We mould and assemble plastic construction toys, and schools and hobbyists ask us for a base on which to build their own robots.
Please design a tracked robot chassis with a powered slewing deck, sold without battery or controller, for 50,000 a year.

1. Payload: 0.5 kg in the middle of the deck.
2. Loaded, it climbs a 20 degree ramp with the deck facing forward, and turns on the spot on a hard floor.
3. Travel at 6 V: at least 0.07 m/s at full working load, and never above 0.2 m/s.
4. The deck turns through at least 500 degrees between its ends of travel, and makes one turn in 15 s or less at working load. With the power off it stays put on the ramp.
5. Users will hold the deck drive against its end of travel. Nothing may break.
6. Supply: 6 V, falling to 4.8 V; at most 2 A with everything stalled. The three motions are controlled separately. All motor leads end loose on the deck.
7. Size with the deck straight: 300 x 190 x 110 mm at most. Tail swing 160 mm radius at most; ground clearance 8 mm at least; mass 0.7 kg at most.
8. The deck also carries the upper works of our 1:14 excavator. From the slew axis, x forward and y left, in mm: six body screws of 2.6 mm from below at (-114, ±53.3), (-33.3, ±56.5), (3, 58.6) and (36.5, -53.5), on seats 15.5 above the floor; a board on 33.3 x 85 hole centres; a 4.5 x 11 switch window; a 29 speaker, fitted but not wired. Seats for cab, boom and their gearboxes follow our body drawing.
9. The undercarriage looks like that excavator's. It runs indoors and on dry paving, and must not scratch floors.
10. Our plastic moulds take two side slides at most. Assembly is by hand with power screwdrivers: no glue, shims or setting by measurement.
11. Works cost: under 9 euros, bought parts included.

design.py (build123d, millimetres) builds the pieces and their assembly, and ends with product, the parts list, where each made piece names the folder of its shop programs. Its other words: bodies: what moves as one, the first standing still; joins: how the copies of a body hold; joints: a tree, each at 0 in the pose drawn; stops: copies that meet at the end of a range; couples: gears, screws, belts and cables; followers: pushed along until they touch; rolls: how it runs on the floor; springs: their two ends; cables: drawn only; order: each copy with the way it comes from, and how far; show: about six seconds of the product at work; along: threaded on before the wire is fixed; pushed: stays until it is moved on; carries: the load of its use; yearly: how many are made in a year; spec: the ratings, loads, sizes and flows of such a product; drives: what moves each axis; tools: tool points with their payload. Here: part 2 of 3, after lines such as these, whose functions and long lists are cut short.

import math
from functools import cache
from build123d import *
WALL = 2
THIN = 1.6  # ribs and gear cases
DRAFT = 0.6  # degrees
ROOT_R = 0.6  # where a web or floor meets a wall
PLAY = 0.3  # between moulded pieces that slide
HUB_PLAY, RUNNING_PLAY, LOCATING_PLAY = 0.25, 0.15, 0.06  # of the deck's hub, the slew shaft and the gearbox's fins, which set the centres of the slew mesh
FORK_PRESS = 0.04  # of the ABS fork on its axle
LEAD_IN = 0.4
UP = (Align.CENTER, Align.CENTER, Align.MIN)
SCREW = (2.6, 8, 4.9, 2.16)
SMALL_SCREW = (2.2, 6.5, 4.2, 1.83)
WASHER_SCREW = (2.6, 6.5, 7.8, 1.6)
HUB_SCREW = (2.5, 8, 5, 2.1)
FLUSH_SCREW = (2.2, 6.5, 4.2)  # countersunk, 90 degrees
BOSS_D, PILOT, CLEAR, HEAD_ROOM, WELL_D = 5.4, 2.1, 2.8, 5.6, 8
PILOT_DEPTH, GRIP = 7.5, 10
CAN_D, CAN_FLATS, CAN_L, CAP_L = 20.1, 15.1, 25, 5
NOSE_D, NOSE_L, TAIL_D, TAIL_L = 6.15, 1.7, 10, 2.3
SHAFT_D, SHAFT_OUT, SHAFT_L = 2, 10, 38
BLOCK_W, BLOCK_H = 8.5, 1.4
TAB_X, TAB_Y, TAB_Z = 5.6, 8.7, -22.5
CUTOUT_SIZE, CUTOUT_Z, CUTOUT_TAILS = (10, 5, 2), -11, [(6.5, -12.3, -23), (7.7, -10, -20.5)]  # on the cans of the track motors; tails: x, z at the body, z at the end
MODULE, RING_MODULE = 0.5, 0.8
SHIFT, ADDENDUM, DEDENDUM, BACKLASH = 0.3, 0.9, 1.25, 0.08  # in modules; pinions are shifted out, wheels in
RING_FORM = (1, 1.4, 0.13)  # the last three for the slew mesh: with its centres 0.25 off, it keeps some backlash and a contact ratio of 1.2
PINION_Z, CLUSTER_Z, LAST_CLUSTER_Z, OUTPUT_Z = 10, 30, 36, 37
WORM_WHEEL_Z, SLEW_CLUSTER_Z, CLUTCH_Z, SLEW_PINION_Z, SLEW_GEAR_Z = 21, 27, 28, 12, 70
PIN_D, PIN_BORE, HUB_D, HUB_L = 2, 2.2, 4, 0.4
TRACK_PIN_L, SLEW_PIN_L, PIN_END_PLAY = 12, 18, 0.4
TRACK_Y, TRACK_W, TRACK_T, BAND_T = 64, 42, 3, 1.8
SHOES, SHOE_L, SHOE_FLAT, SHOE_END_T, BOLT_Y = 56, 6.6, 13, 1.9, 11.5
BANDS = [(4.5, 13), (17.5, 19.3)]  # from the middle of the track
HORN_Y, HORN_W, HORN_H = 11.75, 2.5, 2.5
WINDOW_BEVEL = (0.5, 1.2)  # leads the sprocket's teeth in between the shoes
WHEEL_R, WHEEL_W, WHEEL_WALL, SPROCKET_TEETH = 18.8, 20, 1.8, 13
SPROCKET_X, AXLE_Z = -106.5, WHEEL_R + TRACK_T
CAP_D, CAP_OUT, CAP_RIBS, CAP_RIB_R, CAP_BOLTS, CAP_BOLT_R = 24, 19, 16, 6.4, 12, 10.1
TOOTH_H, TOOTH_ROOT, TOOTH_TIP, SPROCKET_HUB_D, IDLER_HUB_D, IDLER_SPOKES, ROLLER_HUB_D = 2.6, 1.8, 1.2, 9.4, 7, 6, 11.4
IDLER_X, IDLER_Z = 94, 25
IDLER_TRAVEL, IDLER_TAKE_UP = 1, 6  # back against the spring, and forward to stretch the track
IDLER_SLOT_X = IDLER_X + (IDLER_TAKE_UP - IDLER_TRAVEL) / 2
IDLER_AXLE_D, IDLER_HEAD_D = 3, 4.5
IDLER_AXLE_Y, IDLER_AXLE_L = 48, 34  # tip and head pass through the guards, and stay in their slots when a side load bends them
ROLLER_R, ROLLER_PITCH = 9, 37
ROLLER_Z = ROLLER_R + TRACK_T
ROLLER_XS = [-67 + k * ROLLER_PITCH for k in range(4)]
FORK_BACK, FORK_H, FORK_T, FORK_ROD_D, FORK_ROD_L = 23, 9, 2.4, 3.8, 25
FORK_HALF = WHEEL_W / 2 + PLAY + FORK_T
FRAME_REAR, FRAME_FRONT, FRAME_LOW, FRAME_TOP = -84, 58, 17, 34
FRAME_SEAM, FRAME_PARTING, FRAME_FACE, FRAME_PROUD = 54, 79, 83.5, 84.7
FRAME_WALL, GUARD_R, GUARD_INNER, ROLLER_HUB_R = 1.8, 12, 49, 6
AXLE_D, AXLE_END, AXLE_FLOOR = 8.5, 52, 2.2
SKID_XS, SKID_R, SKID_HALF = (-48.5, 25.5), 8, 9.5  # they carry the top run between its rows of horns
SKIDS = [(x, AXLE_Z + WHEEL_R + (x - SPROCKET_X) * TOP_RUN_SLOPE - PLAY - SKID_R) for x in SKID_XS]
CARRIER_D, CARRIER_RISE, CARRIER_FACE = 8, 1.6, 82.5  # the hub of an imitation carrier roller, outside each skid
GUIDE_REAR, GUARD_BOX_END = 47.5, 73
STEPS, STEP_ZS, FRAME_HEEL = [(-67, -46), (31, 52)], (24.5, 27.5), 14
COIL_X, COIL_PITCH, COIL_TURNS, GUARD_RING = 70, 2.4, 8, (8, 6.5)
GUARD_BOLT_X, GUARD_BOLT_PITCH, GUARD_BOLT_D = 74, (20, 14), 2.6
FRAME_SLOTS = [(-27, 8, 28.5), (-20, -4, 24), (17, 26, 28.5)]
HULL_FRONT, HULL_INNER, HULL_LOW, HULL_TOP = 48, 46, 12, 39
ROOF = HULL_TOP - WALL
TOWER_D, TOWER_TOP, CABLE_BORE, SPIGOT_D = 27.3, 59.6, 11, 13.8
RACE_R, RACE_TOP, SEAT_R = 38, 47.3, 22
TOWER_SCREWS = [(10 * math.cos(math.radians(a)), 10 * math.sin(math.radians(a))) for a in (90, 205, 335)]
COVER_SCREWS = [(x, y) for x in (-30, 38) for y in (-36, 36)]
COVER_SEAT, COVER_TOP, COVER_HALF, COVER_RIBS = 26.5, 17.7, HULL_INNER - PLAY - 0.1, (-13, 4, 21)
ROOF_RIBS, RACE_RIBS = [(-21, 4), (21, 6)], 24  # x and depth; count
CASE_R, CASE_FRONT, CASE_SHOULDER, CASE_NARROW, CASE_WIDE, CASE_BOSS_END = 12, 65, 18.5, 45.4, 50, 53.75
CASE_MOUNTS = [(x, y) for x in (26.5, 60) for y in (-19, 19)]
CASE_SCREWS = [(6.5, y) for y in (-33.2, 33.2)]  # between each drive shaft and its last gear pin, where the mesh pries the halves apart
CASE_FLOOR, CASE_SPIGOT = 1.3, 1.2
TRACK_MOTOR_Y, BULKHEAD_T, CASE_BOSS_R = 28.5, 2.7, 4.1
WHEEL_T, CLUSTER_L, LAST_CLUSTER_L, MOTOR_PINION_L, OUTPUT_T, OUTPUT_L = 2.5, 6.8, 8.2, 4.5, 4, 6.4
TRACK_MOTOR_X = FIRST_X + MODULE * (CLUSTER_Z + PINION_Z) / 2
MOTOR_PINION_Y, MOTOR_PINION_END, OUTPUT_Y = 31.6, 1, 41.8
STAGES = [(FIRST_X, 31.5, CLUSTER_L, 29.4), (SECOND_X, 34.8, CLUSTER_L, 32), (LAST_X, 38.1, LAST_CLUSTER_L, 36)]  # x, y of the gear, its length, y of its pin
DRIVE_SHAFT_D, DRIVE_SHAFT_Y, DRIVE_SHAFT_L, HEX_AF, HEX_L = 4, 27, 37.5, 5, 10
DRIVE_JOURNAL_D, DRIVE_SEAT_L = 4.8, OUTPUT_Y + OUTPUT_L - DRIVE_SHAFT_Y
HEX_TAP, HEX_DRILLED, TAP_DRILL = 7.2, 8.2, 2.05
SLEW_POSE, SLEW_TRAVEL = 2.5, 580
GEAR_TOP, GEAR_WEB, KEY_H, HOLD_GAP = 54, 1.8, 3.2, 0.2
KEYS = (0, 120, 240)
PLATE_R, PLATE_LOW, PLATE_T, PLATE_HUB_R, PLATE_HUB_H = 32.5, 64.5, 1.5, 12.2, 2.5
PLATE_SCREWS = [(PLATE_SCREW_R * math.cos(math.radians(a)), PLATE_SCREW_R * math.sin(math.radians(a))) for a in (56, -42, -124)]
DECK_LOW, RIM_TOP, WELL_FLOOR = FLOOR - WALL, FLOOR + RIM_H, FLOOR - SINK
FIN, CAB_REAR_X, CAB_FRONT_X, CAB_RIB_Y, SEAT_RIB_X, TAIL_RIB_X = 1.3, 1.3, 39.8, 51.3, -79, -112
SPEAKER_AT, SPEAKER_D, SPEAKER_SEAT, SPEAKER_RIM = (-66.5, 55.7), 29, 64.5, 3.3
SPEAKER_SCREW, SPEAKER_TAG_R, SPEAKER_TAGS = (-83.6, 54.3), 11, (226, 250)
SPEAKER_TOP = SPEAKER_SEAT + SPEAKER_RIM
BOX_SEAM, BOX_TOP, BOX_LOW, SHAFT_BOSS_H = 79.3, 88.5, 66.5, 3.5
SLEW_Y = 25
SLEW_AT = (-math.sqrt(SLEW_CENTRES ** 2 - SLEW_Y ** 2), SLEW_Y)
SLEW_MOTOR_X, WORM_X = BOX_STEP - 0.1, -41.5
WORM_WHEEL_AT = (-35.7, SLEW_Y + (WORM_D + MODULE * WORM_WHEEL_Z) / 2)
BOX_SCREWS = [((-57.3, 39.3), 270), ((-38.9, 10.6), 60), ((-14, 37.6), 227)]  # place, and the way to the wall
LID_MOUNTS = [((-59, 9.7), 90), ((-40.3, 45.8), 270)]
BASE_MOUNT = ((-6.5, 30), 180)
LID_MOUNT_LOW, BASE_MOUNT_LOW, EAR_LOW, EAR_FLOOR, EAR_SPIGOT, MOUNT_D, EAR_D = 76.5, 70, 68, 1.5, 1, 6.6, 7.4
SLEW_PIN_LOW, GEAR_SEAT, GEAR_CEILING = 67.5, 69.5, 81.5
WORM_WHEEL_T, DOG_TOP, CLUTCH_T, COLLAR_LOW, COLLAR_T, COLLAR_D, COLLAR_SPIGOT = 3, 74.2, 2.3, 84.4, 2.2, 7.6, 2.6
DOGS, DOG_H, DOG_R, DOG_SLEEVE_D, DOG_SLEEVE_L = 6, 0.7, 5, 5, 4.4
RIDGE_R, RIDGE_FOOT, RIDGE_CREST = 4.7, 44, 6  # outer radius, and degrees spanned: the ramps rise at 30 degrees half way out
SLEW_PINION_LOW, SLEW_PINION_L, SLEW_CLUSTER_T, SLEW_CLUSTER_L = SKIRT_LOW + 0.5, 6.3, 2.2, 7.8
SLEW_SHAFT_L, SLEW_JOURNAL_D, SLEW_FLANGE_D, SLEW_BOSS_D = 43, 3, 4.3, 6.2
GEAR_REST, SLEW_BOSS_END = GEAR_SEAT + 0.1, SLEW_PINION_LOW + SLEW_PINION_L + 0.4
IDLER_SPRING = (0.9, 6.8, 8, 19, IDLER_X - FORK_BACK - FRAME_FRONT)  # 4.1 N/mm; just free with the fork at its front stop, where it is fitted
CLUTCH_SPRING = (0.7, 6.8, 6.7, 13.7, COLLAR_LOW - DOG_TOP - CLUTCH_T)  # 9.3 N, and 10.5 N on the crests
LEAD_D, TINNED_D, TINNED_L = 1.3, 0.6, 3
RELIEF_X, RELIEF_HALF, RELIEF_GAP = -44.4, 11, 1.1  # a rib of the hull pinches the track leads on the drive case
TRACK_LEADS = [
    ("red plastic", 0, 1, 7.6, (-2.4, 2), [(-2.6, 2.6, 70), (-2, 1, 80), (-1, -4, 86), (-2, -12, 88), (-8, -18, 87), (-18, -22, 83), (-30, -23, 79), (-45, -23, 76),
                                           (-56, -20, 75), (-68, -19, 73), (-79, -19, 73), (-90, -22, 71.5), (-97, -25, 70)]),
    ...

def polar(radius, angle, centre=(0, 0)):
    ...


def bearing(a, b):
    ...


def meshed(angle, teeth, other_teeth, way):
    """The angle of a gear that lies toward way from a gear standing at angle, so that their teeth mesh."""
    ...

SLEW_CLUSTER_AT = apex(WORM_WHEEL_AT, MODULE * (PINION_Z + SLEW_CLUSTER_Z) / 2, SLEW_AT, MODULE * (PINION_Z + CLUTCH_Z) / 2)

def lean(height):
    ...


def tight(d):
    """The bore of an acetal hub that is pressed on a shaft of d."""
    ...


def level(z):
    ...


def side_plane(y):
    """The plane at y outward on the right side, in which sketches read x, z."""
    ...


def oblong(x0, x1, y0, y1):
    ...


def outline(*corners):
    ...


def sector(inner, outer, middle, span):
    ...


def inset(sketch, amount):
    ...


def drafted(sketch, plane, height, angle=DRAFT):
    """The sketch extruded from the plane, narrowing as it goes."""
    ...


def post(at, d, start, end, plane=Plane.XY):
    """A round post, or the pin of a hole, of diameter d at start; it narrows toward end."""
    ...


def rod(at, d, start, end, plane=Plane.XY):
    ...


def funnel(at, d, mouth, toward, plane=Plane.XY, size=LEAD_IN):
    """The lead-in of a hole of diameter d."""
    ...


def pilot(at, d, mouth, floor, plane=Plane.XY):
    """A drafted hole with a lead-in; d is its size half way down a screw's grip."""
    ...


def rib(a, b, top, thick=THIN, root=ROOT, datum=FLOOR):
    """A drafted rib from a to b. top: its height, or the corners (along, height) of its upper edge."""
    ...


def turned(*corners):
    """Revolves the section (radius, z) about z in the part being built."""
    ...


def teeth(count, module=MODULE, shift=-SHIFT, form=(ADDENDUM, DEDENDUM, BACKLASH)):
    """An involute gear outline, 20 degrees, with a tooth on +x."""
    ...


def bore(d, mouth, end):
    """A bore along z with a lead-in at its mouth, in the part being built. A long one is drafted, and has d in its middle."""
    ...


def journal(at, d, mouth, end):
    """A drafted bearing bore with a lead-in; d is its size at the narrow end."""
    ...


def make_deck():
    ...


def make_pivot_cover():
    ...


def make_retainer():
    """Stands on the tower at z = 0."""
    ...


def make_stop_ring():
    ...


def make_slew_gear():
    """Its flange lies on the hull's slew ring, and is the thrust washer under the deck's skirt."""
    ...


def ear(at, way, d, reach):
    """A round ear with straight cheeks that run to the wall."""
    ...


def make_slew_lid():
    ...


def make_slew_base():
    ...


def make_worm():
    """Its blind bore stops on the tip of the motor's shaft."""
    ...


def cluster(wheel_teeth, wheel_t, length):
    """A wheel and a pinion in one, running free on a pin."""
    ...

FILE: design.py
WORM_WHEEL_TOP = BOX_SEAM + WORM_WHEEL_T / 2 + HUB_L


@cache
def make_worm_wheel():
    return cluster(WORM_WHEEL_Z, WORM_WHEEL_T, WORM_WHEEL_TOP - GEAR_REST)


@cache
def make_slew_cluster():
    return cluster(SLEW_CLUSTER_Z, SLEW_CLUSTER_T, SLEW_CLUSTER_L)


def dog_teeth(reach):
    """Six ridges on z = 0. Their ramps are ruled by radii, so that they bear along their whole length as they ride up."""
    with BuildPart(mode=Mode.PRIVATE) as ridge:
        loft([level(z) * sector(DOG_SLEEVE_D / 2 - 0.5, reach, 0, span) for z, span in ((0, RIDGE_FOOT), (DOG_H, RIDGE_CREST))], ruled=True)
    return [ridge.part.rotate(Axis.Z, k * 360 / DOGS) for k in range(DOGS)]


@cache
def make_clutch_dog():
    """Pressed down on the flange of the slew shaft; the clutch gear turns and lifts on its sleeve."""
    r = DOG_SLEEVE_D / 2
    with BuildPart() as dog:
        turned((0, -THIN), (DOG_R, -THIN), (DOG_R, 0), (r, 0), (r, DOG_SLEEVE_L - 0.3), (r - 0.2, DOG_SLEEVE_L), (0, DOG_SLEEVE_L))
        add(dog_teeth(RIDGE_R))
        bore(tight(SLEW_JOURNAL_D), -THIN, DOG_SLEEVE_L)
    return dog.part


@cache
def make_clutch_gear():
    """Nylon on the acetal dog. Its pockets are open to the bore, and run out past the ends of the ridges."""
    with BuildPart() as gear:
        extrude(teeth(CLUTCH_Z), CLUTCH_T)
        add(dog_teeth(RIDGE_R + 0.5), mode=Mode.SUBTRACT)
        add(rod((0, 0), DOG_SLEEVE_D + RUNNING_PLAY, 0, CLUTCH_T), mode=Mode.SUBTRACT)
    return gear.part


@cache
def make_clutch_collar():
    """Pressed down on the upper shoulder of the slew shaft, which sets the length of the spring."""
    r = DOG_SLEEVE_D / 2
    with BuildPart() as collar:
        turned((0, -COLLAR_SPIGOT), (r - 0.3, -COLLAR_SPIGOT), (r, 0.3 - COLLAR_SPIGOT), (r, 0), (COLLAR_D / 2, 0), (COLLAR_D / 2, COLLAR_T), (0, COLLAR_T))
        bore(tight(SHAFT_D), -COLLAR_SPIGOT, COLLAR_T)
    return collar.part


@cache
def make_slew_pinion():
    """Pressed up to the lower shoulder of the slew shaft."""
    with BuildPart() as gear:
        extrude(teeth(SLEW_PINION_Z, RING_MODULE, SHIFT, RING_FORM), SLEW_PINION_L)
        bore(tight(SHAFT_D), SLEW_PINION_L, 0)
    return gear.part


def pin(d, length):
    with BuildPart() as dowel:
        Cylinder(d / 2, length, align=UP)
        chamfer(dowel.edges().filter_by(GeomType.CIRCLE), d / 10)
    return dowel.part


def stepped(*steps):
    """The section (radius, z) of a shaft from z = 0, with chamfered ends. steps: diameter, and the z where it ends."""
    starts = [0, *(end for _, end in steps[:-1])]
    side = [(d / 2, z) for (d, end), start in zip(steps, starts) for z in (start, end)]
    (first, _), (last, length) = side[0], side[-1]
    return [(0, 0), (0.8 * first, 0), (first, 0.2 * first), *side[1:-1], (last, length - 0.2 * last), (0.8 * last, length), (0, length)]


def slew_shaft_steps():
    """Seat of the pinion, journal, flange under the dog, seat of the dog, and the tip with the seat of the collar."""
    ends = [GEAR_REST, DOG_TOP - THIN, COLLAR_LOW - COLLAR_SPIGOT]
    return [(SHAFT_D, SLEW_PINION_L), *((d, z - SLEW_PINION_LOW) for d, z in zip((SLEW_JOURNAL_D, SLEW_FLANGE_D, SLEW_JOURNAL_D), ends)), (SHAFT_D, SLEW_SHAFT_L)]


@cache
def make_slew_shaft():
    """Knurled under the pinion, the dog and the collar; each of them stops on a shoulder."""
    with BuildPart() as shaft:
        turned(*stepped(*slew_shaft_steps()))
    return shaft.part


def coil(wire, outside, coils, free, fitted):
    with BuildPart() as spring:
        with BuildSketch():
            Circle(outside / 2)
            Circle(outside / 2 - wire, mode=Mode.SUBTRACT)
        extrude(amount=fitted)
    return spring.part


@cache
def make_clutch_spring():
    return coil(*CLUTCH_SPRING)


# ---------------------------------------------------------------- hull and side frames


def hull_room():
    """The room between the two inner frames, open downward."""
    half = [(-100, HULL_INNER), (FRAME_FRONT - 0.5, HULL_INNER), (FRAME_FRONT - 0.5, GUARD_INNER), (120, GUARD_INNER)]
    return drafted(outline(*((x, -y) for x, y in half), *half[::-1]), level(0), HULL_TOP + 1)


def guard_plate(axle_d, inside, outside):
    """The plate beside the idler. The ends of its slot stop the axle, which a chamfer leads in from the inside."""
    with BuildPart(mode=Mode.PRIVATE) as plate:
        with BuildSketch(side_plane(inside)):
            add(ear((IDLER_X, IDLER_Z), 180, 2 * GUARD_R, IDLER_X - FRAME_FRONT + 1))
            with Locations((IDLER_SLOT_X, IDLER_Z)):
                SlotOverall(IDLER_TRAVEL + IDLER_TAKE_UP + axle_d, axle_d + 0.2, mode=Mode.SUBTRACT)
        extrude(amount=outside - inside)
        face = plate.faces().filter_by(Plane.XZ).sort_by(Axis.Y)[0 if inside > outside else -1]
        chamfer(face.inner_wires()[0].edges(), LEAD_IN)
    return plate.part


def axle_d(y):
    """The diameter of a roller's drafted axle."""
    return AXLE_D - 2 * lean(FRAME_PARTING - y)


def skid_bore(at, end, grow=0.0):
    return post(at, 2 * (SKID_R - THIN + grow), FRAME_SEAM, end, Plane.XZ)


def horn_way(at):
    """The gap outside a skid, through which the outer row of horns passes."""
    start = TRACK_Y + SKID_HALF
    way = drafted(oblong(at[0] - SKID_R - 0.3, at[0] + SKID_R + 0.3, FRAME_TOP - 0.1, at[1] + SKID_R + 0.5), side_plane(start), FRAME_PROUD - start, -DRAFT)
    return way - skid_bore(at, FRAME_PROUD, -0.1)


def guard_flanges(root, side):
    """Along the top and bottom of a guard: they meet at the seam behind the idler, and stop short of its side"""
    flanges = []
    for s in (1, -1):
        z0, z1 = IDLER_Z + s * GUARD_R, IDLER_Z + s * (GUARD_R - WALL - 0.2)
        flanges += [drafted(oblong(FRAME_FRONT - 0.5, end, z0, z1), side_plane(root), y - root)
                    for end, y in ((GUARD_BOX_END, FRAME_SEAM), (IDLER_X, TRACK_Y + side * (WHEEL_W / 2 + 2 * PLAY)))]
    return flanges


def frame_walls(root, end):
    """Top, rear and front wall of a side frame."""
    t = THIN + 2 * lean(end - root)
    plans = [oblong(FRAME_REAR + 1, FRAME_FRONT - 1, FRAME_TOP - t, FRAME_TOP), oblong(FRAME_REAR, FRAME_REAR + t, FRAME_HEEL, FRAME_TOP + 1),
             oblong(FRAME_FRONT - t, FRAME_FRONT, IDLER_Z - GUARD_R - 0.5, IDLER_Z + GUARD_R + 0.5)]
    return [drafted(plan, side_plane(root), end - root) for plan in plans]


@cache
def make_hull():
    outer, guard = HULL_INNER + WALL, GUARD_INNER
    rollers = [(x, ROLLER_Z) for x in ROLLER_XS]
    with BuildPart() as hull:
        # the inner half of the right frame, then its mirror image
        with BuildSketch(side_plane(outer)):
            add(oblong(FRAME_REAR, HULL_FRONT, HULL_LOW, HULL_TOP))
            add(oblong(FRAME_REAR, FRAME_FRONT, IDLER_Z - GUARD_R - 0.5, IDLER_Z + GUARD_R + 0.5))
            with Locations(*rollers):
                Circle(ROLLER_HUB_R + 0.2)
        extrude(amount=-WALL - 1)
        add(guard_plate(IDLER_AXLE_D, guard + FRAME_WALL, guard - 1))
        add(frame_walls(outer, FRAME_SEAM) + guard_flanges(guard + FRAME_WALL, -1))
        add([post(at, 2 * ROLLER_HUB_R - 0.6, outer, FRAME_SEAM - PLAY, Plane.XZ) for at in rollers])
        for at in rollers:
            socket = (at, axle_d(FRAME_SEAM - PLAY) + 0.18, FRAME_SEAM - PLAY, AXLE_END, Plane.XZ)
            add(post(*socket) + funnel(*socket) + pilot(at, PILOT, AXLE_END, HULL_INNER - 1, Plane.XZ), mode=Mode.SUBTRACT)
        mirror(about=Plane.XZ)
        add(hull_room(), mode=Mode.SUBTRACT)
        # roof, front wall, and the rear wall over the drive case
        span = outer - 0.5
        add(drafted(oblong(FRAME_REAR, HULL_FRONT, -span, span), level(HULL_TOP), -WALL))
        add(drafted(oblong(HULL_FRONT - WALL - 0.2, HULL_FRONT, -span, span), level(HULL_TOP), HULL_LOW - HULL_TOP))
        add(drafted(oblong(FRAME_REAR, FRAME_REAR + WALL, -span, span), level(HULL_TOP), AXLE_Z + CASE_R + 0.2 - HULL_TOP))
        add([drafted(oblong(x - THIN / 2, x + THIN / 2, -span, span), level(ROOF), -high) for x, high in ROOF_RIBS])
        add(drafted(oblong(RELIEF_X - THIN / 2, RELIEF_X + THIN / 2, -RELIEF_HALF, RELIEF_HALF), level(ROOF), AXLE_Z + CASE_R + RELIEF_GAP - ROOF))
        # slew ring with its bolt ribs, the ring that keys the slew gear, and the tower
        seat = GEAR_TOP - GEAR_WEB - HOLD_GAP
        for radius, top in ((RACE_R, RACE_TOP), (SEAT_R, seat)):
            turned((radius - WALL, HULL_TOP), (radius, HULL_TOP), (radius - lean(top - HULL_TOP), top), (radius - WALL + lean(top - HULL_TOP), top))
        add([post(polar(RACE_R, k * 360 / RACE_RIBS), 2.4, HULL_TOP, RACE_TOP - 2) for k in range(RACE_RIBS)])
        add([drafted(oblong(SEAT_R - 3, SEAT_R + 1, -THIN / 2 - 0.05, THIN / 2 + 0.05), level(seat), -KEY_H - 0.3).rotate(Axis.Z, a) for a in KEYS], mode=Mode.SUBTRACT)
        add(post((0, 0), TOWER_D, HULL_TOP, TOWER_TOP))
        chamfer(hull.edges().group_by(Axis.Z)[-1], 0.4)
        add([post((0, 0), TOWER_D - 2 * WALL, ROOF, TOWER_TOP - FRAME_WALL), rod((0, 0), SPIGOT_D + 0.15, ROOF, TOWER_TOP)], mode=Mode.SUBTRACT)
        # screw bosses
        mounts = [(SPROCKET_X + x, y) for x, y in CASE_MOUNTS]
        add([post(at, BOSS_D, TOWER_TOP - 1, TOWER_TOP - PILOT_DEPTH - 1.4) for at in TOWER_SCREWS] + [post(at, BOSS_D, ROOF, AXLE_Z + CASE_FLOOR) for at in mounts]
            + [post(at, BOSS_D + 0.1, ROOF, COVER_SEAT) for at in COVER_SCREWS])
        add([rib((x, math.copysign(abs(y) + 2, y)), (x, math.copysign(HULL_INNER + 0.5, y)), ROOF - COVER_SEAT - WALL, FIN, 0, 0).mirror(level(ROOF / 2)) for x, y in COVER_SCREWS])
        add([pilot(at, PILOT, TOWER_TOP, TOWER_TOP - PILOT_DEPTH) for at in TOWER_SCREWS] + [pilot(at, PILOT, AXLE_Z + CASE_FLOOR, ROOF) for at in mounts]
            + [pilot(at, PILOT, COVER_SEAT, ROOF) for at in COVER_SCREWS], mode=Mode.SUBTRACT)
    return hull.part


def cover_plan():
    return oblong(SPROCKET_X + CASE_FRONT + PLAY, HULL_FRONT - WALL - PLAY, -COVER_HALF, COVER_HALF)


@cache
def make_bottom_cover():
    plan, half = cover_plan(), COVER_HALF
    with BuildPart() as cover:
        add(drafted(plan, level(COVER_TOP), HULL_LOW - COVER_TOP))
        chamfer(cover.edges().group_by(Axis.Z)[0], 0.5)
        add(drafted(inset(plan, THIN), level(COVER_TOP), HULL_LOW + WALL - COVER_TOP), mode=Mode.SUBTRACT)
        fillet(cover.faces().filter_by(Plane.XY).sort_by(Axis.Z)[1].edges(), ROOT_R)
        add([rib((x, -half + 1), (x, half - 1), 2.5, 1.2, HULL_LOW + 1, HULL_LOW + WALL) for x in COVER_RIBS])
        add([post(at, WELL_D + 0.9, HULL_LOW + 1, COVER_SEAT + CASE_SPIGOT) for at in COVER_SCREWS])
        for at in COVER_SCREWS:
            add([post(at, HEAD_ROOM + 0.2, HULL_LOW, COVER_SEAT - THIN), rod(at, CLEAR, HULL_LOW, COVER_SEAT), rod(at, BOSS_D + 0.1, COVER_SEAT, COVER_SEAT + 2)], mode=Mode.SUBTRACT)
    return cover.part


@cache
def make_right_frame():
    rollers = [(x, ROLLER_Z) for x in ROLLER_XS]
    back = FRAME_FACE - FRAME_WALL
    with BuildPart() as frame:
        # the beam's face: a shallow pan with a sloping top
        with BuildSketch(Plane.YZ.offset(FRAME_REAR + 1)):
            add(outline((-FRAME_PARTING, FRAME_LOW), (-FRAME_FACE, FRAME_LOW + 0.1), (-FRAME_FACE, FRAME_TOP - 2), (-FRAME_PARTING, FRAME_TOP)))
        extrude(amount=FRAME_FRONT - FRAME_REAR - 2)
        extrude(side_plane(FRAME_PARTING) * oblong(FRAME_REAR + WALL + 0.2, FRAME_FRONT - WALL - 0.2, FRAME_LOW + 2.2, FRAME_TOP - 2.6), back - FRAME_PARTING, mode=Mode.SUBTRACT)
        add(frame_walls(FRAME_PARTING, FRAME_SEAM))
        t = THIN + 2 * lean(FRAME_PARTING - FRAME_SEAM)
        add([drafted(plan, side_plane(FRAME_PARTING), FRAME_PROUD - FRAME_PARTING) for plan in (
            oblong(FRAME_REAR, FRAME_REAR + t, FRAME_HEEL, FRAME_TOP + 1), oblong(FRAME_FRONT - t, FRAME_FRONT, IDLER_Z - GUARD_R - 0.5, IDLER_Z + GUARD_R + 0.5))])
        add(guard_plate(IDLER_HEAD_D, FRAME_PARTING - FRAME_WALL, FRAME_PARTING))
        add(guard_flanges(FRAME_PARTING - FRAME_WALL, 1))
        # steps, slots, and the imitation tension spring with the bolts of its guard
        with BuildSketch(side_plane(FRAME_FACE)):
            add([oblong(a, b, z - 0.7, z + 0.7) for a, b in STEPS for z in STEP_ZS])
        extrude(amount=FRAME_PROUD - FRAME_FACE)
        with BuildSketch(side_plane(FRAME_FACE)):
            add([oblong(a, b, z - 1, z + 1) for a, b, z in FRAME_SLOTS])
        extrude(amount=-0.6, mode=Mode.SUBTRACT)
        with BuildSketch(side_plane(FRAME_PARTING)):
            with Locations((COIL_X, IDLER_Z)):
                with GridLocations(COIL_PITCH, 1, COIL_TURNS, 1):
                    SlotOverall(5, 1.2, rotation=80)
            with Locations((GUARD_BOLT_X, IDLER_Z)):
                with GridLocations(*GUARD_BOLT_PITCH, 2, 2):
                    Circle(GUARD_BOLT_D / 2)
            with Locations((IDLER_SLOT_X, IDLER_Z)):
                Circle(GUARD_RING[0])
                Circle(GUARD_RING[1], mode=Mode.SUBTRACT)
        extrude(amount=0.8)
        # arched skids under the bands of the top run, each with an imitation carrier roller outside it
        for at in SKIDS:
            arch = post(at, 2 * SKID_R, TRACK_Y + SKID_HALF, TRACK_Y - SKID_HALF, Plane.XZ) - skid_bore(at, FRAME_PARTING)
            add(arch.split(level(FRAME_TOP - 1)))
            add(horn_way(at), mode=Mode.SUBTRACT)
            hub = (at[0], at[1] + CARRIER_RISE)
            add([post(hub, CARRIER_D, FRAME_PARTING, CARRIER_FACE, Plane.XZ), *(rod(polar(2.4, k * 60, hub), 1.2, CARRIER_FACE, CARRIER_FACE + 0.6, Plane.XZ) for k in range(6))])
        # roller hubs and their hollow axles
        for at in rollers:
            axle = post(at, AXLE_D, FRAME_PARTING, AXLE_END, Plane.XZ)
            axle = axle.chamfer(LEAD_IN, None, axle.faces().sort_by(Axis.Y)[-1].edges())
            add([post(at, 2 * ROLLER_HUB_R, FRAME_PARTING, FRAME_FACE + 0.2, Plane.XZ), post(at, 2 * ROLLER_HUB_R - 1.4, FRAME_PARTING, TRACK_Y + WHEEL_W / 2 + PLAY, Plane.XZ),
                 axle, *(rod(polar(4.5, k * 60, at), 1.4, FRAME_FACE, FRAME_FACE + 0.8, Plane.XZ) for k in range(6))])
            add([post(at, HEAD_ROOM + 0.3, FRAME_PROUD, AXLE_END + AXLE_FLOOR, Plane.XZ), rod(at, CLEAR, AXLE_END, FRAME_PARTING, Plane.XZ)], mode=Mode.SUBTRACT)
        # the notch for the fork's rod, over a rib that guides it and backs the spring's seat
        half = FORK_ROD_D / 2 + PLAY
        guide = IDLER_Z - half - 0.05
        add(drafted(oblong(GUIDE_REAR, FRAME_FRONT - 0.6, guide - FRAME_WALL, guide), side_plane(back + 0.3), FRAME_SEAM - back - 0.3))
        add(drafted(oblong(FRAME_FRONT - 4, FRAME_FRONT + 1, IDLER_Z - half, IDLER_Z + half), side_plane(FRAME_SEAM), TRACK_Y + half - FRAME_SEAM), mode=Mode.SUBTRACT)
    return frame.part


@cache
def make_left_frame():
    with BuildPart() as frame:
        add(make_right_frame())
        mirror(about=Plane.XZ, mode=Mode.REPLACE)
    return frame.part


# ---------------------------------------------------------------- track drive


def case_body(wall):
    """Half the drive case, less a wall all round."""
    half = [(-CASE_R - 2, CASE_WIDE - wall), (CASE_SHOULDER - wall, CASE_WIDE - wall), (CASE_SHOULDER - wall, CASE_NARROW - wall), (CASE_FRONT - wall, CASE_NARROW - wall)]
    with BuildPart(mode=Mode.PRIVATE) as body:
        add(drafted(outline(*((x, -y) for x, y in half), *half[::-1]), Plane.XY, CASE_R))
        extrude(Plane.XZ * ear((0, 0), 0, 2 * (CASE_R - wall), CASE_FRONT + 1), CASE_WIDE + 1, both=True, mode=Mode.INTERSECT)
    return body.part


def shaft_bore():
    """The inner and the outer bearing of both drive shafts."""
    outer = [rod((0, 0), DRIVE_JOURNAL_D + 0.2, s * OUTPUT_Y, s * CASE_BOSS_END, Plane.XZ) for s in (1, -1)]
    return rod((0, 0), DRIVE_SHAFT_D + 0.2, -OUTPUT_Y, OUTPUT_Y, Plane.XZ) + outer


@cache
def case_half():
    """What both halves share: the shell, and the seats of motors, pins and shafts."""
    high, rear = CASE_R - THIN, TRACK_MOTOR_Y - CAN_L - 0.1
    block = lambda x0, x1, y0, y1: drafted(oblong(x0, x1, -y1, -y0), Plane.XY, high + 0.5, -DRAFT) & case_body(0.5)
    with BuildPart() as seats:
        add(block(-CASE_R, CASE_FRONT, TRACK_MOTOR_Y + 0.15, TRACK_MOTOR_Y + BULKHEAD_T))
        add(block(TRACK_MOTOR_X - 9, TRACK_MOTOR_X + 9, rear - THIN, rear - 0.05))
        for x, y, length, pin_y in STAGES:
            if y - TRACK_MOTOR_Y > BULKHEAD_T + 1:
                add(block(x - 1.8, x + 1.8, pin_y - 1.2, y - 0.2))
            add(block(x - 1.8, x + 1.8, y + length + 0.2, CASE_WIDE))
        for y in (rear + 8, TRACK_MOTOR_Y - 5):  # these keep the can from turning
            add(drafted(oblong(TRACK_MOTOR_X - 6, TRACK_MOTOR_X + 6, -y - 0.7, -y + 0.7), level(high), CAN_FLATS / 2 + 0.05 - high))
        with BuildSketch(side_plane(CASE_WIDE - 1)):
            Circle(CASE_BOSS_R)
            add(oblong(-5, 5, -5, 0), mode=Mode.SUBTRACT)
        extrude(amount=CASE_BOSS_END - CASE_WIDE + 1)
    with BuildPart() as half:
        add(case_body(0))
        add(case_body(THIN), mode=Mode.SUBTRACT)
        add([seats.part, seats.part.mirror(Plane.XZ)])
        bores = [shaft_bore(), rod((TRACK_MOTOR_X, 0), TAIL_D + 0.1, -rear - 1, rear + 1, Plane.XZ)]
        for s in (1, -1):
            bores += [rod((TRACK_MOTOR_X, 0), NOSE_D + 0.1, s * (TRACK_MOTOR_Y - 1), s * (TRACK_MOTOR_Y + 4), Plane.XZ)]
            bores += [rod((x, 0), PIN_D + 0.04, s * (y - 0.05), s * (y - 0.05 + TRACK_PIN_L + PIN_END_PLAY), Plane.XZ) for x, _, _, y in STAGES]
        add(bores, mode=Mode.SUBTRACT)
        add([post(at, WELL_D + 0.4, high + 0.5, 0) for at in CASE_MOUNTS])
        add([post(at, HEAD_ROOM, CASE_R, CASE_FLOOR) + rod(at, CLEAR, 0, CASE_R) for at in CASE_MOUNTS], mode=Mode.SUBTRACT)
    return half.part


@cache
def make_upper_case():
    with BuildPart() as case:
        add(case_half())
        add([post(at, BOSS_D + 0.2, CASE_R - 1, -CASE_SPIGOT) for at in CASE_SCREWS])
        add([pilot(at, PILOT, -CASE_SPIGOT, CASE_R - THIN) for at in CASE_SCREWS], mode=Mode.SUBTRACT)
        for y in (TRACK_MOTOR_Y + CUTOUT_Z, -TRACK_MOTOR_Y - CUTOUT_Z):  # these keep the thermal cut-outs on the cans
            add(drafted(oblong(TRACK_MOTOR_X - 3, TRACK_MOTOR_X + 3, y - 0.7, y + 0.7), level(CASE_R - 1), CAN_FLATS / 2 + CUTOUT_SIZE[2] + 0.05 - (CASE_R - 1)))
        extrude(level(CASE_R - THIN) * oblong(TRACK_MOTOR_X - 8.5, TRACK_MOTOR_X + 16, 3.6, 9.6), THIN, mode=Mode.SUBTRACT)  # ways for the leads
        extrude(level(CASE_R - THIN) * oblong(TRACK_MOTOR_X - 8.5, TRACK_MOTOR_X + 16, -9.6, -3.6), THIN, mode=Mode.SUBTRACT)
    return case.part


@cache
def make_lower_case():
    with BuildPart() as case:
        add(case_half())
        add([post(at, WELL_D + 0.4, CASE_R - 1, 0) for at in CASE_SCREWS])
        for at in CASE_SCREWS:
            add([rod(at, BOSS_D + 0.1, 0, CASE_SPIGOT), rod(at, CLEAR, 0, CASE_R), post(at, HEAD_ROOM, CASE_R, CASE_SPIGOT + THIN)], mode=Mode.SUBTRACT)
    return case.part


@cache
def make_motor_pinion():
    """Its closed nose stops on the tip of the motor's shaft."""
    depth = TRACK_MOTOR_Y + SHAFT_OUT - MOTOR_PINION_Y
    with BuildPart() as gear:
        extrude(teeth(PINION_Z, shift=SHIFT), MOTOR_PINION_L)
        add(post((0, 0), HUB_D, MOTOR_PINION_L, depth + MOTOR_PINION_END))
        bore(tight(SHAFT_D), 0, depth)
    return gear.part


@cache
def make_track_cluster():
    return cluster(CLUSTER_Z, WHEEL_T, CLUSTER_L)


@cache
def make_last_cluster():
    return cluster(LAST_CLUSTER_Z, WHEEL_T, LAST_CLUSTER_L)


@cache
def make_output_gear():
    with BuildPart() as gear:
        extrude(teeth(OUTPUT_Z), OUTPUT_T)
        revolve(Plane.XZ * outline((3.7, WALL), (6.8, WALL), (6.9, OUTPUT_T), (3.7, OUTPUT_T)), Axis.Z, mode=Mode.SUBTRACT)
        add(post((0, 0), 7.6, WALL, OUTPUT_L))
        bore(tight(DRIVE_SHAFT_D), OUTPUT_L, 0)
    return gear.part


@cache
def make_drive_shaft():
    """Knurled under the output gear, which stops on the shoulder of the outer journal; tapped M2.5 in its hexagon."""
    r, R, shoulder = DRIVE_SHAFT_D / 2, DRIVE_JOURNAL_D / 2, DRIVE_SHAFT_L - HEX_L
    with BuildPart() as shaft:
        turned((0, 0), (r - 0.3, 0), (r, 0.3), (r, DRIVE_SEAT_L), (R, DRIVE_SEAT_L), (R, shoulder), (0, shoulder))
        with BuildSketch(level(shoulder)):
            RegularPolygon(HEX_AF / 2, 6, major_radius=False)
        extrude(amount=HEX_L)
        tap, core, top = HUB_SCREW[0] / 2, TAP_DRILL / 2, DRIVE_SHAFT_L
        revolve(Plane.XZ * outline((0, top), (tap, top), (tap, top - HEX_TAP), (core, top - HEX_TAP), (core, top - HEX_DRILLED), (0, top - HEX_DRILLED - 0.6)), Axis.Z, mode=Mode.SUBTRACT)
    return shaft.part


# ---------------------------------------------------------------- wheels and tracks


def rim(radius, thick):
    """A wheel's rim, drafted both ways from its middle, in the part being built."""
    w, d = WHEEL_W / 2, lean(WHEEL_W / 2)
    turned((radius, 0), (radius - d, w - 0.4), (radius - d - 0.4, w), (radius - thick + d, w), (radius - thick, 0), (radius - thick + d, -w), (radius - d - 0.4, -w), (radius - d, 0.4 - w))


def web_roots(wheel, web):
    """The edges where a wheel's web meets its rim and its hub."""
    return wheel.edges().filter_by(GeomType.CIRCLE).filter_by(lambda e: abs(abs(e.arc_center.Z) - web / 2) < 0.01)


@cache
def make_sprocket():
    w, r, seat = WHEEL_W / 2, CAP_D / 2, DRIVE_SHAFT_Y + DRIVE_SHAFT_L - TRACK_Y
    with BuildPart() as sprocket:
        rim(WHEEL_R, WHEEL_WALL)
        flank = [(WHEEL_R - 1, TOOTH_ROOT / 2), (WHEEL_R + BAND_T / 2, TOOTH_ROOT / 2), (WHEEL_R + TOOTH_H, TOOTH_TIP / 2)]
        tooth = outline(*((x, -y) for x, y in flank), *flank[::-1])
        with PolarLocations(0, SPROCKET_TEETH):
            add(drafted(tooth, Plane.XY, BANDS[0][0] - 0.7) + drafted(tooth, Plane.XY, 0.7 - BANDS[0][0]))
        # web and hub cap
        turned((WHEEL_R - 1, -0.9), (WHEEL_R - 1, 0.9), (r + 0.2, 0.9), (r, CAP_OUT - 0.8), (r - 0.8, CAP_OUT), (0, CAP_OUT), (0, CAP_OUT - WALL), (r - 1.8, CAP_OUT - WALL), (r - 1.6, -0.9))
        add(post((0, 0), SPROCKET_HUB_D, CAP_OUT - 1, -w))
        add([drafted(oblong(4, r - 1, -0.75, 0.75), level(CAP_OUT - 1), 2 - CAP_OUT).rotate(Axis.Z, k * 90) for k in range(4)])
        with BuildSketch(level(CAP_OUT)):
            with PolarLocations(CAP_RIB_R, CAP_RIBS):
                Rectangle(4.6, 0.9)
            with PolarLocations(CAP_BOLT_R, CAP_BOLTS):
                RegularPolygon(0.9, 6)
            Circle(4.4)
        extrude(amount=1)
        with BuildSketch(mode=Mode.PRIVATE) as socket:
            RegularPolygon(HEX_AF / 2 + 0.05 + lean(seat + w), 6, major_radius=False)
        add(drafted(socket.sketch, level(-w), seat + w), mode=Mode.SUBTRACT)
        add([rod((0, 0), CLEAR, -w, CAP_OUT), post((0, 0), HEAD_ROOM + 0.3, CAP_OUT + 1, seat + WALL)], mode=Mode.SUBTRACT)
    return sprocket.part


@cache
def make_idler():
    w = WHEEL_W / 2
    with BuildPart() as idler:
        rim(WHEEL_R, WHEEL_WALL)
        Cylinder(WHEEL_R - 1, WHEEL_WALL)
        add([post((0, 0), IDLER_HUB_D, 0, end) for end in (w, -w)])
        fillet(web_roots(idler, WHEEL_WALL), ROOT_R)
        add([drafted(oblong(2.5, WHEEL_R - 1, -0.7, 0.7), Plane.XY, end).rotate(Axis.Z, k * 360 / IDLER_SPOKES) for k in range(IDLER_SPOKES) for end in (w - 2, 2 - w)])
        add([journal((0, 0), IDLER_AXLE_D + 0.25, end, 0) for end in (w, -w)], mode=Mode.SUBTRACT)
    return idler.part


@cache
def make_roller():
    """Both ends are alike: the bore is drafted from its middle, so it runs either way round."""
    w = WHEEL_W / 2
    with BuildPart() as roller:
        rim(ROLLER_R, 1.5)
        Cylinder(ROLLER_R - 1, THIN)
        add([post((0, 0), ROLLER_HUB_D, 0, end) for end in (w, -w)])
        fillet(web_roots(roller, THIN), ROOT_R)
        add([journal((0, 0), axle_d(TRACK_Y) + PLAY, end, 0) for end in (w, -w)], mode=Mode.SUBTRACT)
    return roller.part


@cache
def make_fork():
    inner, outer = FORK_HALF - FORK_T, FORK_HALF
    plan = outline((FORK_H, -outer), (FORK_H, -inner), (2.8 - FORK_BACK, -inner), (2.8 - FORK_BACK, inner), (FORK_H, inner), (FORK_H, outer), (-FORK_BACK, outer), (-FORK_BACK, -outer))
    with BuildPart() as fork:
        add([drafted(plan, Plane.XY, s * FORK_H / 2) for s in (1, -1)])
        extrude(Plane.XZ * ear((0, 0), 180, FORK_H - 0.2, FORK_BACK + 1), outer + 1, both=True, mode=Mode.INTERSECT)
        add(rod((0, 0), FORK_ROD_D, -FORK_BACK - FORK_ROD_L, 1 - FORK_BACK, Plane.YZ))
        chamfer(fork.faces().sort_by(Axis.X)[0].edges(), 0.5)
        add(rod((0, 0), IDLER_AXLE_D - FORK_PRESS, -outer, outer, Plane.XZ), mode=Mode.SUBTRACT)
    return fork.part


def idler_axle_steps():
    return [(IDLER_AXLE_D, TRACK_Y + FORK_HALF - IDLER_AXLE_Y), (IDLER_HEAD_D, IDLER_AXLE_L)]

@cache
def make_idler_axle():
    """Its head stops on the outer prong of the fork, which grips its knurl."""
    with BuildPart() as axle:
        turned(*stepped(*idler_axle_steps()))
    return axle.part


@cache
def make_idler_spring():
    return coil(*IDLER_SPRING)


def track_path(out):
    """The closed line at out from the track's inner face, in x and z: round the sprocket, under the rollers, round the idler."""
    wheels = [((SPROCKET_X, AXLE_Z), WHEEL_R), ((ROLLER_XS[-1], ROLLER_Z), ROLLER_R), ((IDLER_X, IDLER_Z), WHEEL_R)]
    normals = [bearing(a, b) - math.degrees(math.acos((r - s) / math.dist(a, b))) for (a, r), (b, s) in zip(wheels, wheels[1:] + wheels[:1])]
    edges = []
    for k, (centre, r) in enumerate(wheels):
        start, sweep_by = normals[k - 1], (normals[k] - normals[k - 1]) % 360
        edges.append(Edge.make_three_point_arc(*(polar(r + out, start + f * sweep_by, centre) for f in (0, 0.5, 1))))
        after, s = wheels[(k + 1) % 3]
        edges.append(Edge.make_line(polar(r + out, normals[k], centre), polar(s + out, normals[k], after)))
    return Wire(edges)


def shoe():
    """One shoe with its groove and bolts: x along the track, y outward, z across."""
    w, l = TRACK_W / 2, SHOE_L / 2
    with BuildPart(mode=Mode.PRIVATE) as plate:
        with BuildSketch(Plane.YZ):
            add(outline((-0.5, -w), (SHOE_END_T, -w), (TRACK_T, -SHOE_FLAT - 2), (TRACK_T, SHOE_FLAT + 2), (SHOE_END_T, w), (-0.5, w)))
        extrude(amount=l, both=True)
        with BuildSketch(Plane.XZ.offset(-TRACK_T)):
            add(oblong(1 - l, 1.9 - l, -w, w))
            for y in (BOLT_Y, -BOLT_Y):
                add(outline((1.5 - l, y - 3.3), (1.6, y - 2.1), (1.6, y + 2.1), (1.5 - l, y + 3.3)))
                with Locations((0, y)):
                    Circle(0.9, mode=Mode.SUBTRACT)
        extrude(amount=0.6, mode=Mode.SUBTRACT)
        wide, high = WINDOW_BEVEL
        with BuildSketch():
            add([outline((s * l, high), (s * (l - 2 * wide), -high), (s * l, -high)) for s in (1, -1)])
        extrude(amount=BANDS[0][0], both=True, mode=Mode.SUBTRACT)
    return plate.part


@cache
def make_track():
    """Lies in x and y as seen from the side, with its width along z."""
    neutral = track_path(BAND_T / 2)
    rear = neutral.param_at_point((SPROCKET_X - WHEEL_R - BAND_T / 2, AXLE_Z, 0))
    places = []
    for k in range(SHOES):
        a, b = (neutral.position_at((rear + (k + 0.5) / SHOES + way * SHOE_L / 2 / neutral.length) % 1) for way in (-1, 1))
        places.append(Plane((a + b) / 2, x_dir=b - a, z_dir=(0, 0, -1)).location * Location((0, -BAND_T / 2, 0)))
    one, inside = shoe(), Face(track_path(0))
    horn = Solid.extrude(outline((-2.3, 0.75), (-1, -HORN_H), (1, -HORN_H), (2.3, 0.75)).face(), (0, 0, HORN_W - 0.2))
    with BuildPart() as track:
        add([Solid.extrude(Face(track_path(BAND_T)).moved(Location((0, 0, s * a))), (0, 0, s * (b - a))) for a, b in BANDS for s in (1, -1)] + [one.moved(p) for p in places])
        extrude(inside, TRACK_W, both=True, mode=Mode.SUBTRACT)
        add([horn.moved(p * Location((0, 0, s * HORN_Y - HORN_W / 2 + 0.1))) for p in places for s in (1, -1)])
    return track.part


# ---------------------------------------------------------------- bought parts


def can_section():
    with BuildSketch(mode=Mode.PRIVATE) as section:
        Circle(CAN_D / 2)
        Rectangle(CAN_D + 1, CAN_FLATS, mode=Mode.INTERSECT)
    return section.sketch


@cache
def make_motor():
    """The can of a 130-size motor: front face on z = 0, shaft toward +z."""
    with BuildPart() as can:
        extrude(can_section(), CAP_L - CAN_L)
        fillet(can.faces().sort_by(Axis.Z)[-1].edges(), 0.8)
        Cylinder(NOSE_D / 2, NOSE_L, align=UP)
        Cylinder(SHAFT_D / 2 + 0.02, 2 * CAN_L, mode=Mode.SUBTRACT)
    return can.part


@cache
def make_motor_cap():
    """Its end cap, with the terminal block toward +y."""
    with BuildPart() as cap:
        extrude(level(-CAN_L) * can_section(), CAP_L)
        add(rod((0, 0), TAIL_D, -CAN_L - TAIL_L, -CAN_L))
        with Locations((0, CAN_FLATS / 2 + BLOCK_H / 2, TAB_Z)):
            Box(BLOCK_W, BLOCK_H, CAP_L - 1)
        with Locations((0, TAB_Y - 0.2, TAB_Z)):
            Box(2 * TAB_X + 2, 0.4, 2)
        Cylinder(SHAFT_D / 2 + 0.02, 3 * CAN_L, mode=Mode.SUBTRACT)
    return cap.part


@cache
def make_motor_shaft():
    with BuildPart() as shaft:
        with Locations((0, 0, SHAFT_OUT - SHAFT_L)):
            Cylinder(SHAFT_D / 2, SHAFT_L, align=UP)
        chamfer(shaft.edges().filter_by(GeomType.CIRCLE), 0.2)
    return shaft.part


@cache
def make_capacitor():
    """Axial, 100 nF, with its leads bent to the motor's terminals; in the motor's frame."""
    y, z = TAB_Y + 0.2, TAB_Z + 3.3
    with BuildPart() as capacitor:
        add(rod((y, z), 2, -1.8, 1.8, Plane.YZ))
        fillet(capacitor.edges().filter_by(GeomType.CIRCLE), 0.6)
        with BuildLine() as lead:
            FilletPolyline((-4.9, y, TAB_Z), (-4.9, y, z), (4.9, y, z), (4.9, y, TAB_Z), radius=0.8)
        with BuildSketch(level(TAB_Z)):
            with Locations((-4.9, y)):
                Circle(0.2)
        sweep(path=lead.line)
    return capacitor.part


@cache
def make_cutout():
    """Thermal cut-out, flat on the can: one tail is soldered to a terminal, the other takes the lead; in the motor's frame."""
    (long, wide, thick), half = CUTOUT_SIZE, 0.25
    with BuildPart() as cutout:
        with BuildSketch(side_plane(-CAN_FLATS / 2)):
            add(oblong(-long / 2, long / 2, CUTOUT_Z - wide / 2, CUTOUT_Z + wide / 2))
        extrude(amount=-thick)
        with BuildSketch(side_plane(-TAB_Y)):
            for x, start, end in CUTOUT_TAILS:
                add([oblong(long / 2 - 1, x + half, start - half, start + half), oblong(x - half, x + half, end, start + half)])
        extrude(amount=-0.3)
    return cutout.part


@cache
def make_speaker_frame():
    """29 mm loudspeaker, face down on z = 0."""
    r = SPEAKER_D / 2
    with BuildPart() as frame:
        turned((r - 1.5, 0), (r, 0), (r, SPEAKER_RIM), (r - 2, SPEAKER_RIM), (8.6, SPEAKER_RIM + 1), (8.2, 6.5), (0, 6.5), (0, SPEAKER_RIM), (8, SPEAKER_RIM), (r - 2, 2.2), (r - 1.5, 2.2))
        with BuildSketch():
            add([sector(9.4, r - 2.4, a, 34) for a in (20, 75, 130, 180, 300)])
        extrude(amount=6, mode=Mode.SUBTRACT)
    return frame.part


@cache
def make_speaker_magnet():
    with BuildPart() as magnet:
        add(rod((0, 0), 15, 6.5, 8.7))
        fillet(magnet.edges().group_by(Axis.Z)[-1], 0.6)
    return magnet.part


@cache
def make_speaker_cone():
    r = SPEAKER_D / 2 - 1.5
    with BuildPart() as cone:
        turned((0, 1.2), (5, 2.2), (r - 1, 0.6), (r, 0.6), (r, 0.9), (r - 1, 0.9), (5, 2.5), (0, 1.5))
    return cone.part


@cache
def make_speaker_tags():
    with BuildPart() as tags:
        extrude(level(SPEAKER_RIM) * sector(9.2, 12.8, 238, 48), 1.4)
        add(make_speaker_frame(), mode=Mode.SUBTRACT)
        add([rod(polar(SPEAKER_TAG_R, a), 2.4, SPEAKER_RIM + 1.4, SPEAKER_RIM + 1.9) for a in SPEAKER_TAGS])
    return tags.part


@cache
def make_lead_end():
    """The stripped and tinned end of a track motor's lead."""
    return pin(TINNED_D, TINNED_L)


@cache
def screw(d, length, head, high, point=True):
    """A pan-head screw with a cross recess; the head bears on z = 0."""
    tip = [(0.1 * d, -length), (d / 2, 0.8 * d - length)] if point else [(d / 2 - 0.3, -length), (d / 2, 0.3 - length)]
    crown = min(head * 0.3, d * 0.7)
    with BuildPart() as part:
        with BuildSketch(Plane.XZ):
            with BuildLine():
                Polyline((crown, high), (0, high), (0, -length), *tip, (d / 2, 0), (head / 2, 0), (head / 2, high / 2))
                RadiusArc((head / 2, high / 2), (crown, high), -head / 2)
            make_face()
        revolve(axis=Axis.Z)
        with BuildSketch(level(high)):
            Rectangle(d, 0.22 * d)
            Rectangle(0.22 * d, d)
        extrude(amount=-0.55 * high, mode=Mode.SUBTRACT)
    return part.part


@cache
def make_flush_screw():
    """Countersunk, with a cross recess; the top of its head lies on z = 0."""
    d, length, head = FLUSH_SCREW
    with BuildPart() as part:
        turned((0, 0), (0, -length), (0.1 * d, -length), (d / 2, 0.8 * d - length), (d / 2, (d - head) / 2), (head / 2, 0))
        with BuildSketch():
            Rectangle(d, 0.22 * d)
            Rectangle(0.22 * d, d)
        extrude(amount=-0.8, mode=Mode.SUBTRACT)
    return part.part


# ---------------------------------------------------------------- places

SIDES = (1, -1)  # left, right
ON_DECK = Rot(0, 0, SLEW_POSE)
FLIP = Rot(180, 0, 0)
SLEW_MOTOR = ON_DECK * Plane((SLEW_MOTOR_X, SLEW_Y, BOX_SEAM), x_dir=(0, 1, 0), z_dir=(1, 0, 0)).location
SPEAKER = ON_DECK * Pos(*SPEAKER_AT, SPEAKER_SEAT)
CASE = Pos(SPROCKET_X, 0, AXLE_Z)

OUTPUT_TURN = 0
LAST_TURN = meshed(OUTPUT_TURN, OUTPUT_Z, PINION_Z, 0)
SECOND_TURN = meshed(LAST_TURN, LAST_CLUSTER_Z, PINION_Z, 0)
FIRST_TURN = meshed(SECOND_TURN, CLUSTER_Z, PINION_Z, 0)
MOTOR_TURN = meshed(FIRST_TURN, CLUSTER_Z, PINION_Z, 0)
WORM_WHEEL_TURN = -90
SLEW_CLUSTER_TURN = meshed(WORM_WHEEL_TURN, PINION_Z, SLEW_CLUSTER_Z, bearing(WORM_WHEEL_AT, SLEW_CLUSTER_AT))
CLUTCH_TURN = meshed(SLEW_CLUSTER_TURN, PINION_Z, CLUTCH_Z, bearing(SLEW_CLUSTER_AT, SLEW_AT))
SLEW_PINION_TURN = meshed(-SLEW_POSE, SLEW_GEAR_Z, SLEW_PINION_Z, bearing((0, 0), SLEW_AT))


def outward(side, x, y, z, turn=0):
    """A place on the left or right side, with its z pointing outward."""
    return Pos(x, side * y, z) * Rot(-90 * side, 0, 0) * Rot(0, 0, turn)


def in_case(side, x, y, turn=0):
    return outward(side, SPROCKET_X + x, y, AXLE_Z, turn)


def upright(at, z, turn=0):
    return ON_DECK * Pos(*at, z) * Rot(0, 0, turn)


def lead_end(run):
    return ON_DECK * Plane(run[-1], z_dir=Vector(run[-1]) - Vector(run[-2])).location


def world(place, *point):
    return [round(v, 4) for v in (place * Pos(*point)).position]


MOTORS = [in_case(s, TRACK_MOTOR_X, TRACK_MOTOR_Y, 90 + 90 * s) for s in SIDES] + [SLEW_MOTOR]

if __name__ == "__main__":
    tapping, small_tapping = screw(*SCREW), screw(*SMALL_SCREW)
    track_pin, slew_pin = pin(PIN_D, TRACK_PIN_L), pin(PIN_D, SLEW_PIN_L)
    assembly = Compound(children=[
        Location() * make_hull(),  # Hull-1
        Location() * make_bottom_cover(),  # Bottom cover-1
        Location() * make_left_frame(),  # Left frame-1
        Location() * make_right_frame(),  # Right frame-1
        *[Pos(0, s * TRACK_Y, 0) * Rot(90, 0, 0) * make_track() for s in SIDES],  # Track
        *[outward(s, SPROCKET_X, TRACK_Y, AXLE_Z, 180) * make_sprocket() for s in SIDES],  # Sprocket
        *[outward(s, IDLER_X, TRACK_Y, IDLER_Z) * make_idler() for s in SIDES],  # Idler
        *[Pos(IDLER_X, s * TRACK_Y, IDLER_Z) * make_fork() for s in SIDES],  # Idler fork
        *[outward(s, IDLER_X, IDLER_AXLE_Y, IDLER_Z) * make_idler_axle() for s in SIDES],  # Idler axle
        *[Pos(FRAME_FRONT, s * TRACK_Y, IDLER_Z) * Rot(0, 90, 0) * make_idler_spring() for s in SIDES],  # Idler spring
        *[outward(s, x, TRACK_Y, ROLLER_Z) * make_roller() for s in SIDES for x in ROLLER_XS],  # Roller
        CASE * make_upper_case(),  # Upper drive case-1
        CASE * FLIP * make_lower_case(),  # Lower drive case-1
        *[place * make_motor() for place in MOTORS],  # Motor
        *[place * make_motor_cap() for place in MOTORS],  # Motor end cap
        *[place * make_motor_shaft() for place in MOTORS],  # Motor shaft
        *[place * make_capacitor() for place in MOTORS],  # Capacitor
        *[place * make_cutout() for place in MOTORS[:2]],  # Thermal cutout
        *[in_case(s, TRACK_MOTOR_X, MOTOR_PINION_Y, MOTOR_TURN) * make_motor_pinion() for s in SIDES],  # Motor pinion
        *[in_case(s, *stage[:2], turn) * make_track_cluster() for s in SIDES for stage, turn in zip(STAGES, (FIRST_TURN, SECOND_TURN))],  # Track cluster gear
        *[in_case(s, *STAGES[2][:2], LAST_TURN) * make_last_cluster() for s in SIDES],  # Last cluster gear
        *[in_case(s, x, y) * track_pin for s in SIDES for x, _, _, y in STAGES],  # Track gear pin
        *[in_case(s, 0, OUTPUT_Y, OUTPUT_TURN) * make_output_gear() for s in SIDES],  # Output gear
        *[in_case(s, 0, DRIVE_SHAFT_Y) * make_drive_shaft() for s in SIDES],  # Drive shaft
        *[in_case(s, 0, DRIVE_SHAFT_Y + DRIVE_SHAFT_L + WALL) * screw(*HUB_SCREW, False) for s in SIDES],  # Sprocket screw
        Pos(0, 0, RACE_TOP) * make_slew_gear(),  # Slew gear-1
        ON_DECK * make_deck(),  # Deck-1
        upright((0, 0), WELL_FLOOR + PLAY / 2) * make_stop_ring(),  # Stop ring-1
        upright((0, 0), TOWER_TOP) * make_retainer(),  # Retainer-1
        upright((0, 0), PLATE_LOW) * make_pivot_cover(),  # Pivot cover-1
        ON_DECK * make_slew_base(),  # Slew case base-1
        ON_DECK * make_slew_lid(),  # Slew case lid-1
        SLEW_MOTOR * Pos(0, 0, WORM_X - SLEW_MOTOR_X) * make_worm(),  # Worm-1
        upright(WORM_WHEEL_AT, WORM_WHEEL_TOP, WORM_WHEEL_TURN) * FLIP * make_worm_wheel(),  # Worm wheel-1
        upright(SLEW_CLUSTER_AT, GEAR_REST, SLEW_CLUSTER_TURN) * make_slew_cluster(),  # Slew cluster gear-1
        *[upright(at, SLEW_PIN_LOW) * slew_pin for at in (WORM_WHEEL_AT, SLEW_CLUSTER_AT)],  # Slew gear pin
        upright(SLEW_AT, SLEW_PINION_LOW) * make_slew_shaft(),  # Slew shaft-1
        upright(SLEW_AT, DOG_TOP, CLUTCH_TURN) * make_clutch_dog(),  # Clutch dog-1
        upright(SLEW_AT, DOG_TOP, CLUTCH_TURN) * make_clutch_gear(),  # Clutch gear-1
        upright(SLEW_AT, DOG_TOP + CLUTCH_T) * make_clutch_spring(),  # Clutch spring-1
        upright(SLEW_AT, COLLAR_LOW) * make_clutch_collar(),  # Clutch collar-1
        upright(SLEW_AT, SLEW_PINION_LOW, SLEW_PINION_TURN) * make_slew_pinion(),  # Slew pinion-1
        SPEAKER * make_speaker_frame(),  # Speaker frame-1
        SPEAKER * make_speaker_magnet(),  # Speaker magnet-1
        SPEAKER * make_speaker_cone(),  # Speaker cone-1
        SPEAKER * make_speaker_tags(),  # Speaker tags-1
        *[lead_end(row[-1]) * make_lead_end() for row in TRACK_LEADS],  # Lead end
        upright(SPEAKER_SCREW, SPEAKER_TOP) * screw(*WASHER_SCREW),  # Speaker screw-1
        *[CASE * Pos(*at, -CASE_SPIGOT - THIN) * FLIP * tapping for at in CASE_SCREWS],  # Drive case screw
        *[CASE * Pos(*at, -CASE_FLOOR) * FLIP * tapping for at in CASE_MOUNTS],  # Drive mount screw
        *[Pos(*at, COVER_SEAT - THIN) * FLIP * tapping for at in COVER_SCREWS],  # Bottom screw
        *[outward(s, x, AXLE_END + AXLE_FLOOR, ROLLER_Z) * tapping for s in SIDES for x in ROLLER_XS],  # Frame screw
        *[Pos(*at, TOWER_TOP + THIN) * tapping for at in TOWER_SCREWS],  # Retainer screw
        *[upright(at, PLATE_LOW + PLATE_T) * make_flush_screw() for at in PLATE_SCREWS],  # Pivot cover screw
        *[upright(at, BOX_SEAM - EAR_SPIGOT - EAR_FLOOR) * FLIP * small_tapping for at, _ in BOX_SCREWS],  # Slew case screw
        *[upright(at, z + EAR_FLOOR) * small_tapping for (at, _), z in zip(LID_MOUNTS + [BASE_MOUNT], (LID_MOUNT_LOW, LID_MOUNT_LOW, BASE_MOUNT_LOW))],  # Slew mount screw
    ])


def copies(name, count, first=1):
    return [f"{name}-{k}" for k in range(first, first + count)]


def made(name, material, finish):
    return {name: {"folder": name.lower().replace(" ", "_"), "material": material, "finish": finish}}


def hinge(name, on, at, axis, **more):
    return {"name": name, "type": "hinge", "on": on, "moves": name, "at": list(at), "axis": list(axis), **more}


def put(names, way, travel):
    return {"put": names if isinstance(names, list) else [names], "from": list(way), "travel": travel}


def lead(finish, points):
    """A wire through (body, point) pairs, heading at each from the one before to the one after."""
    spots = [Vector(*p) for _, p in points]
    ways = [((b - p).normalized() if b != p else Vector()) + ((p - a).normalized() if a != p else Vector()) for a, p, b in zip(spots[:1] + spots, spots, spots[1:] + spots[-1:])]
    return {"d": LEAD_D, "finish": finish, "through": [[body, list(p), [round(v, 3) for v in way.normalized()]] for (body, p), way in zip(points, ways)]}


def on_deck(*points):
    return [("deck", world(ON_DECK, *p)) for p in points]


def terminal(motor, way):
    return world(MOTORS[motor], way * (TAB_X + 0.3), TAB_Y + 0.6, TAB_Z)


def track_lead(finish, motor, way, lane, bore_at, over_deck):
    """From a track motor through its slot in the case, under the relief rib, in a slack loop under the tower, up the pivot and across the deck."""
    start, side = terminal(motor, way), SIDES[motor]
    tail_x, _, tail_z = CUTOUT_TAILS[1]
    first = world(MOTORS[motor], tail_x, TAB_Y + 0.9, tail_z + 0.5) if way > 0 else start  # one lead of each motor starts at its cut-out
    pinched = AXLE_Z + CASE_R + RELIEF_GAP / 2
    way_up = [first, (start[0] + 4, side * lane, 33.5), (RELIEF_X - 4, side * lane, pinched + 0.2), (RELIEF_X, side * lane, pinched), (RELIEF_X + 5, side * lane, pinched),
              (-33, side * lane, 32), (-27, side * lane, 26), (-14, side * lane, 22), (bore_at[0] - 2, bore_at[1], 31), (*bore_at, 44), (*bore_at, 58)]
    return lead(finish, [("hull", p) for p in way_up] + on_deck(*over_deck))


X, Y, Z, DOWN = (1, 0, 0), (0, 1, 0), (0, 0, 1), (0, 0, -1)
DECK_X = world(ON_DECK, *X)
BLACK, YELLOW, BEIGE, WHITE = "black plastic", "#d99a1f plastic", "#cfc79c plastic", "white plastic"
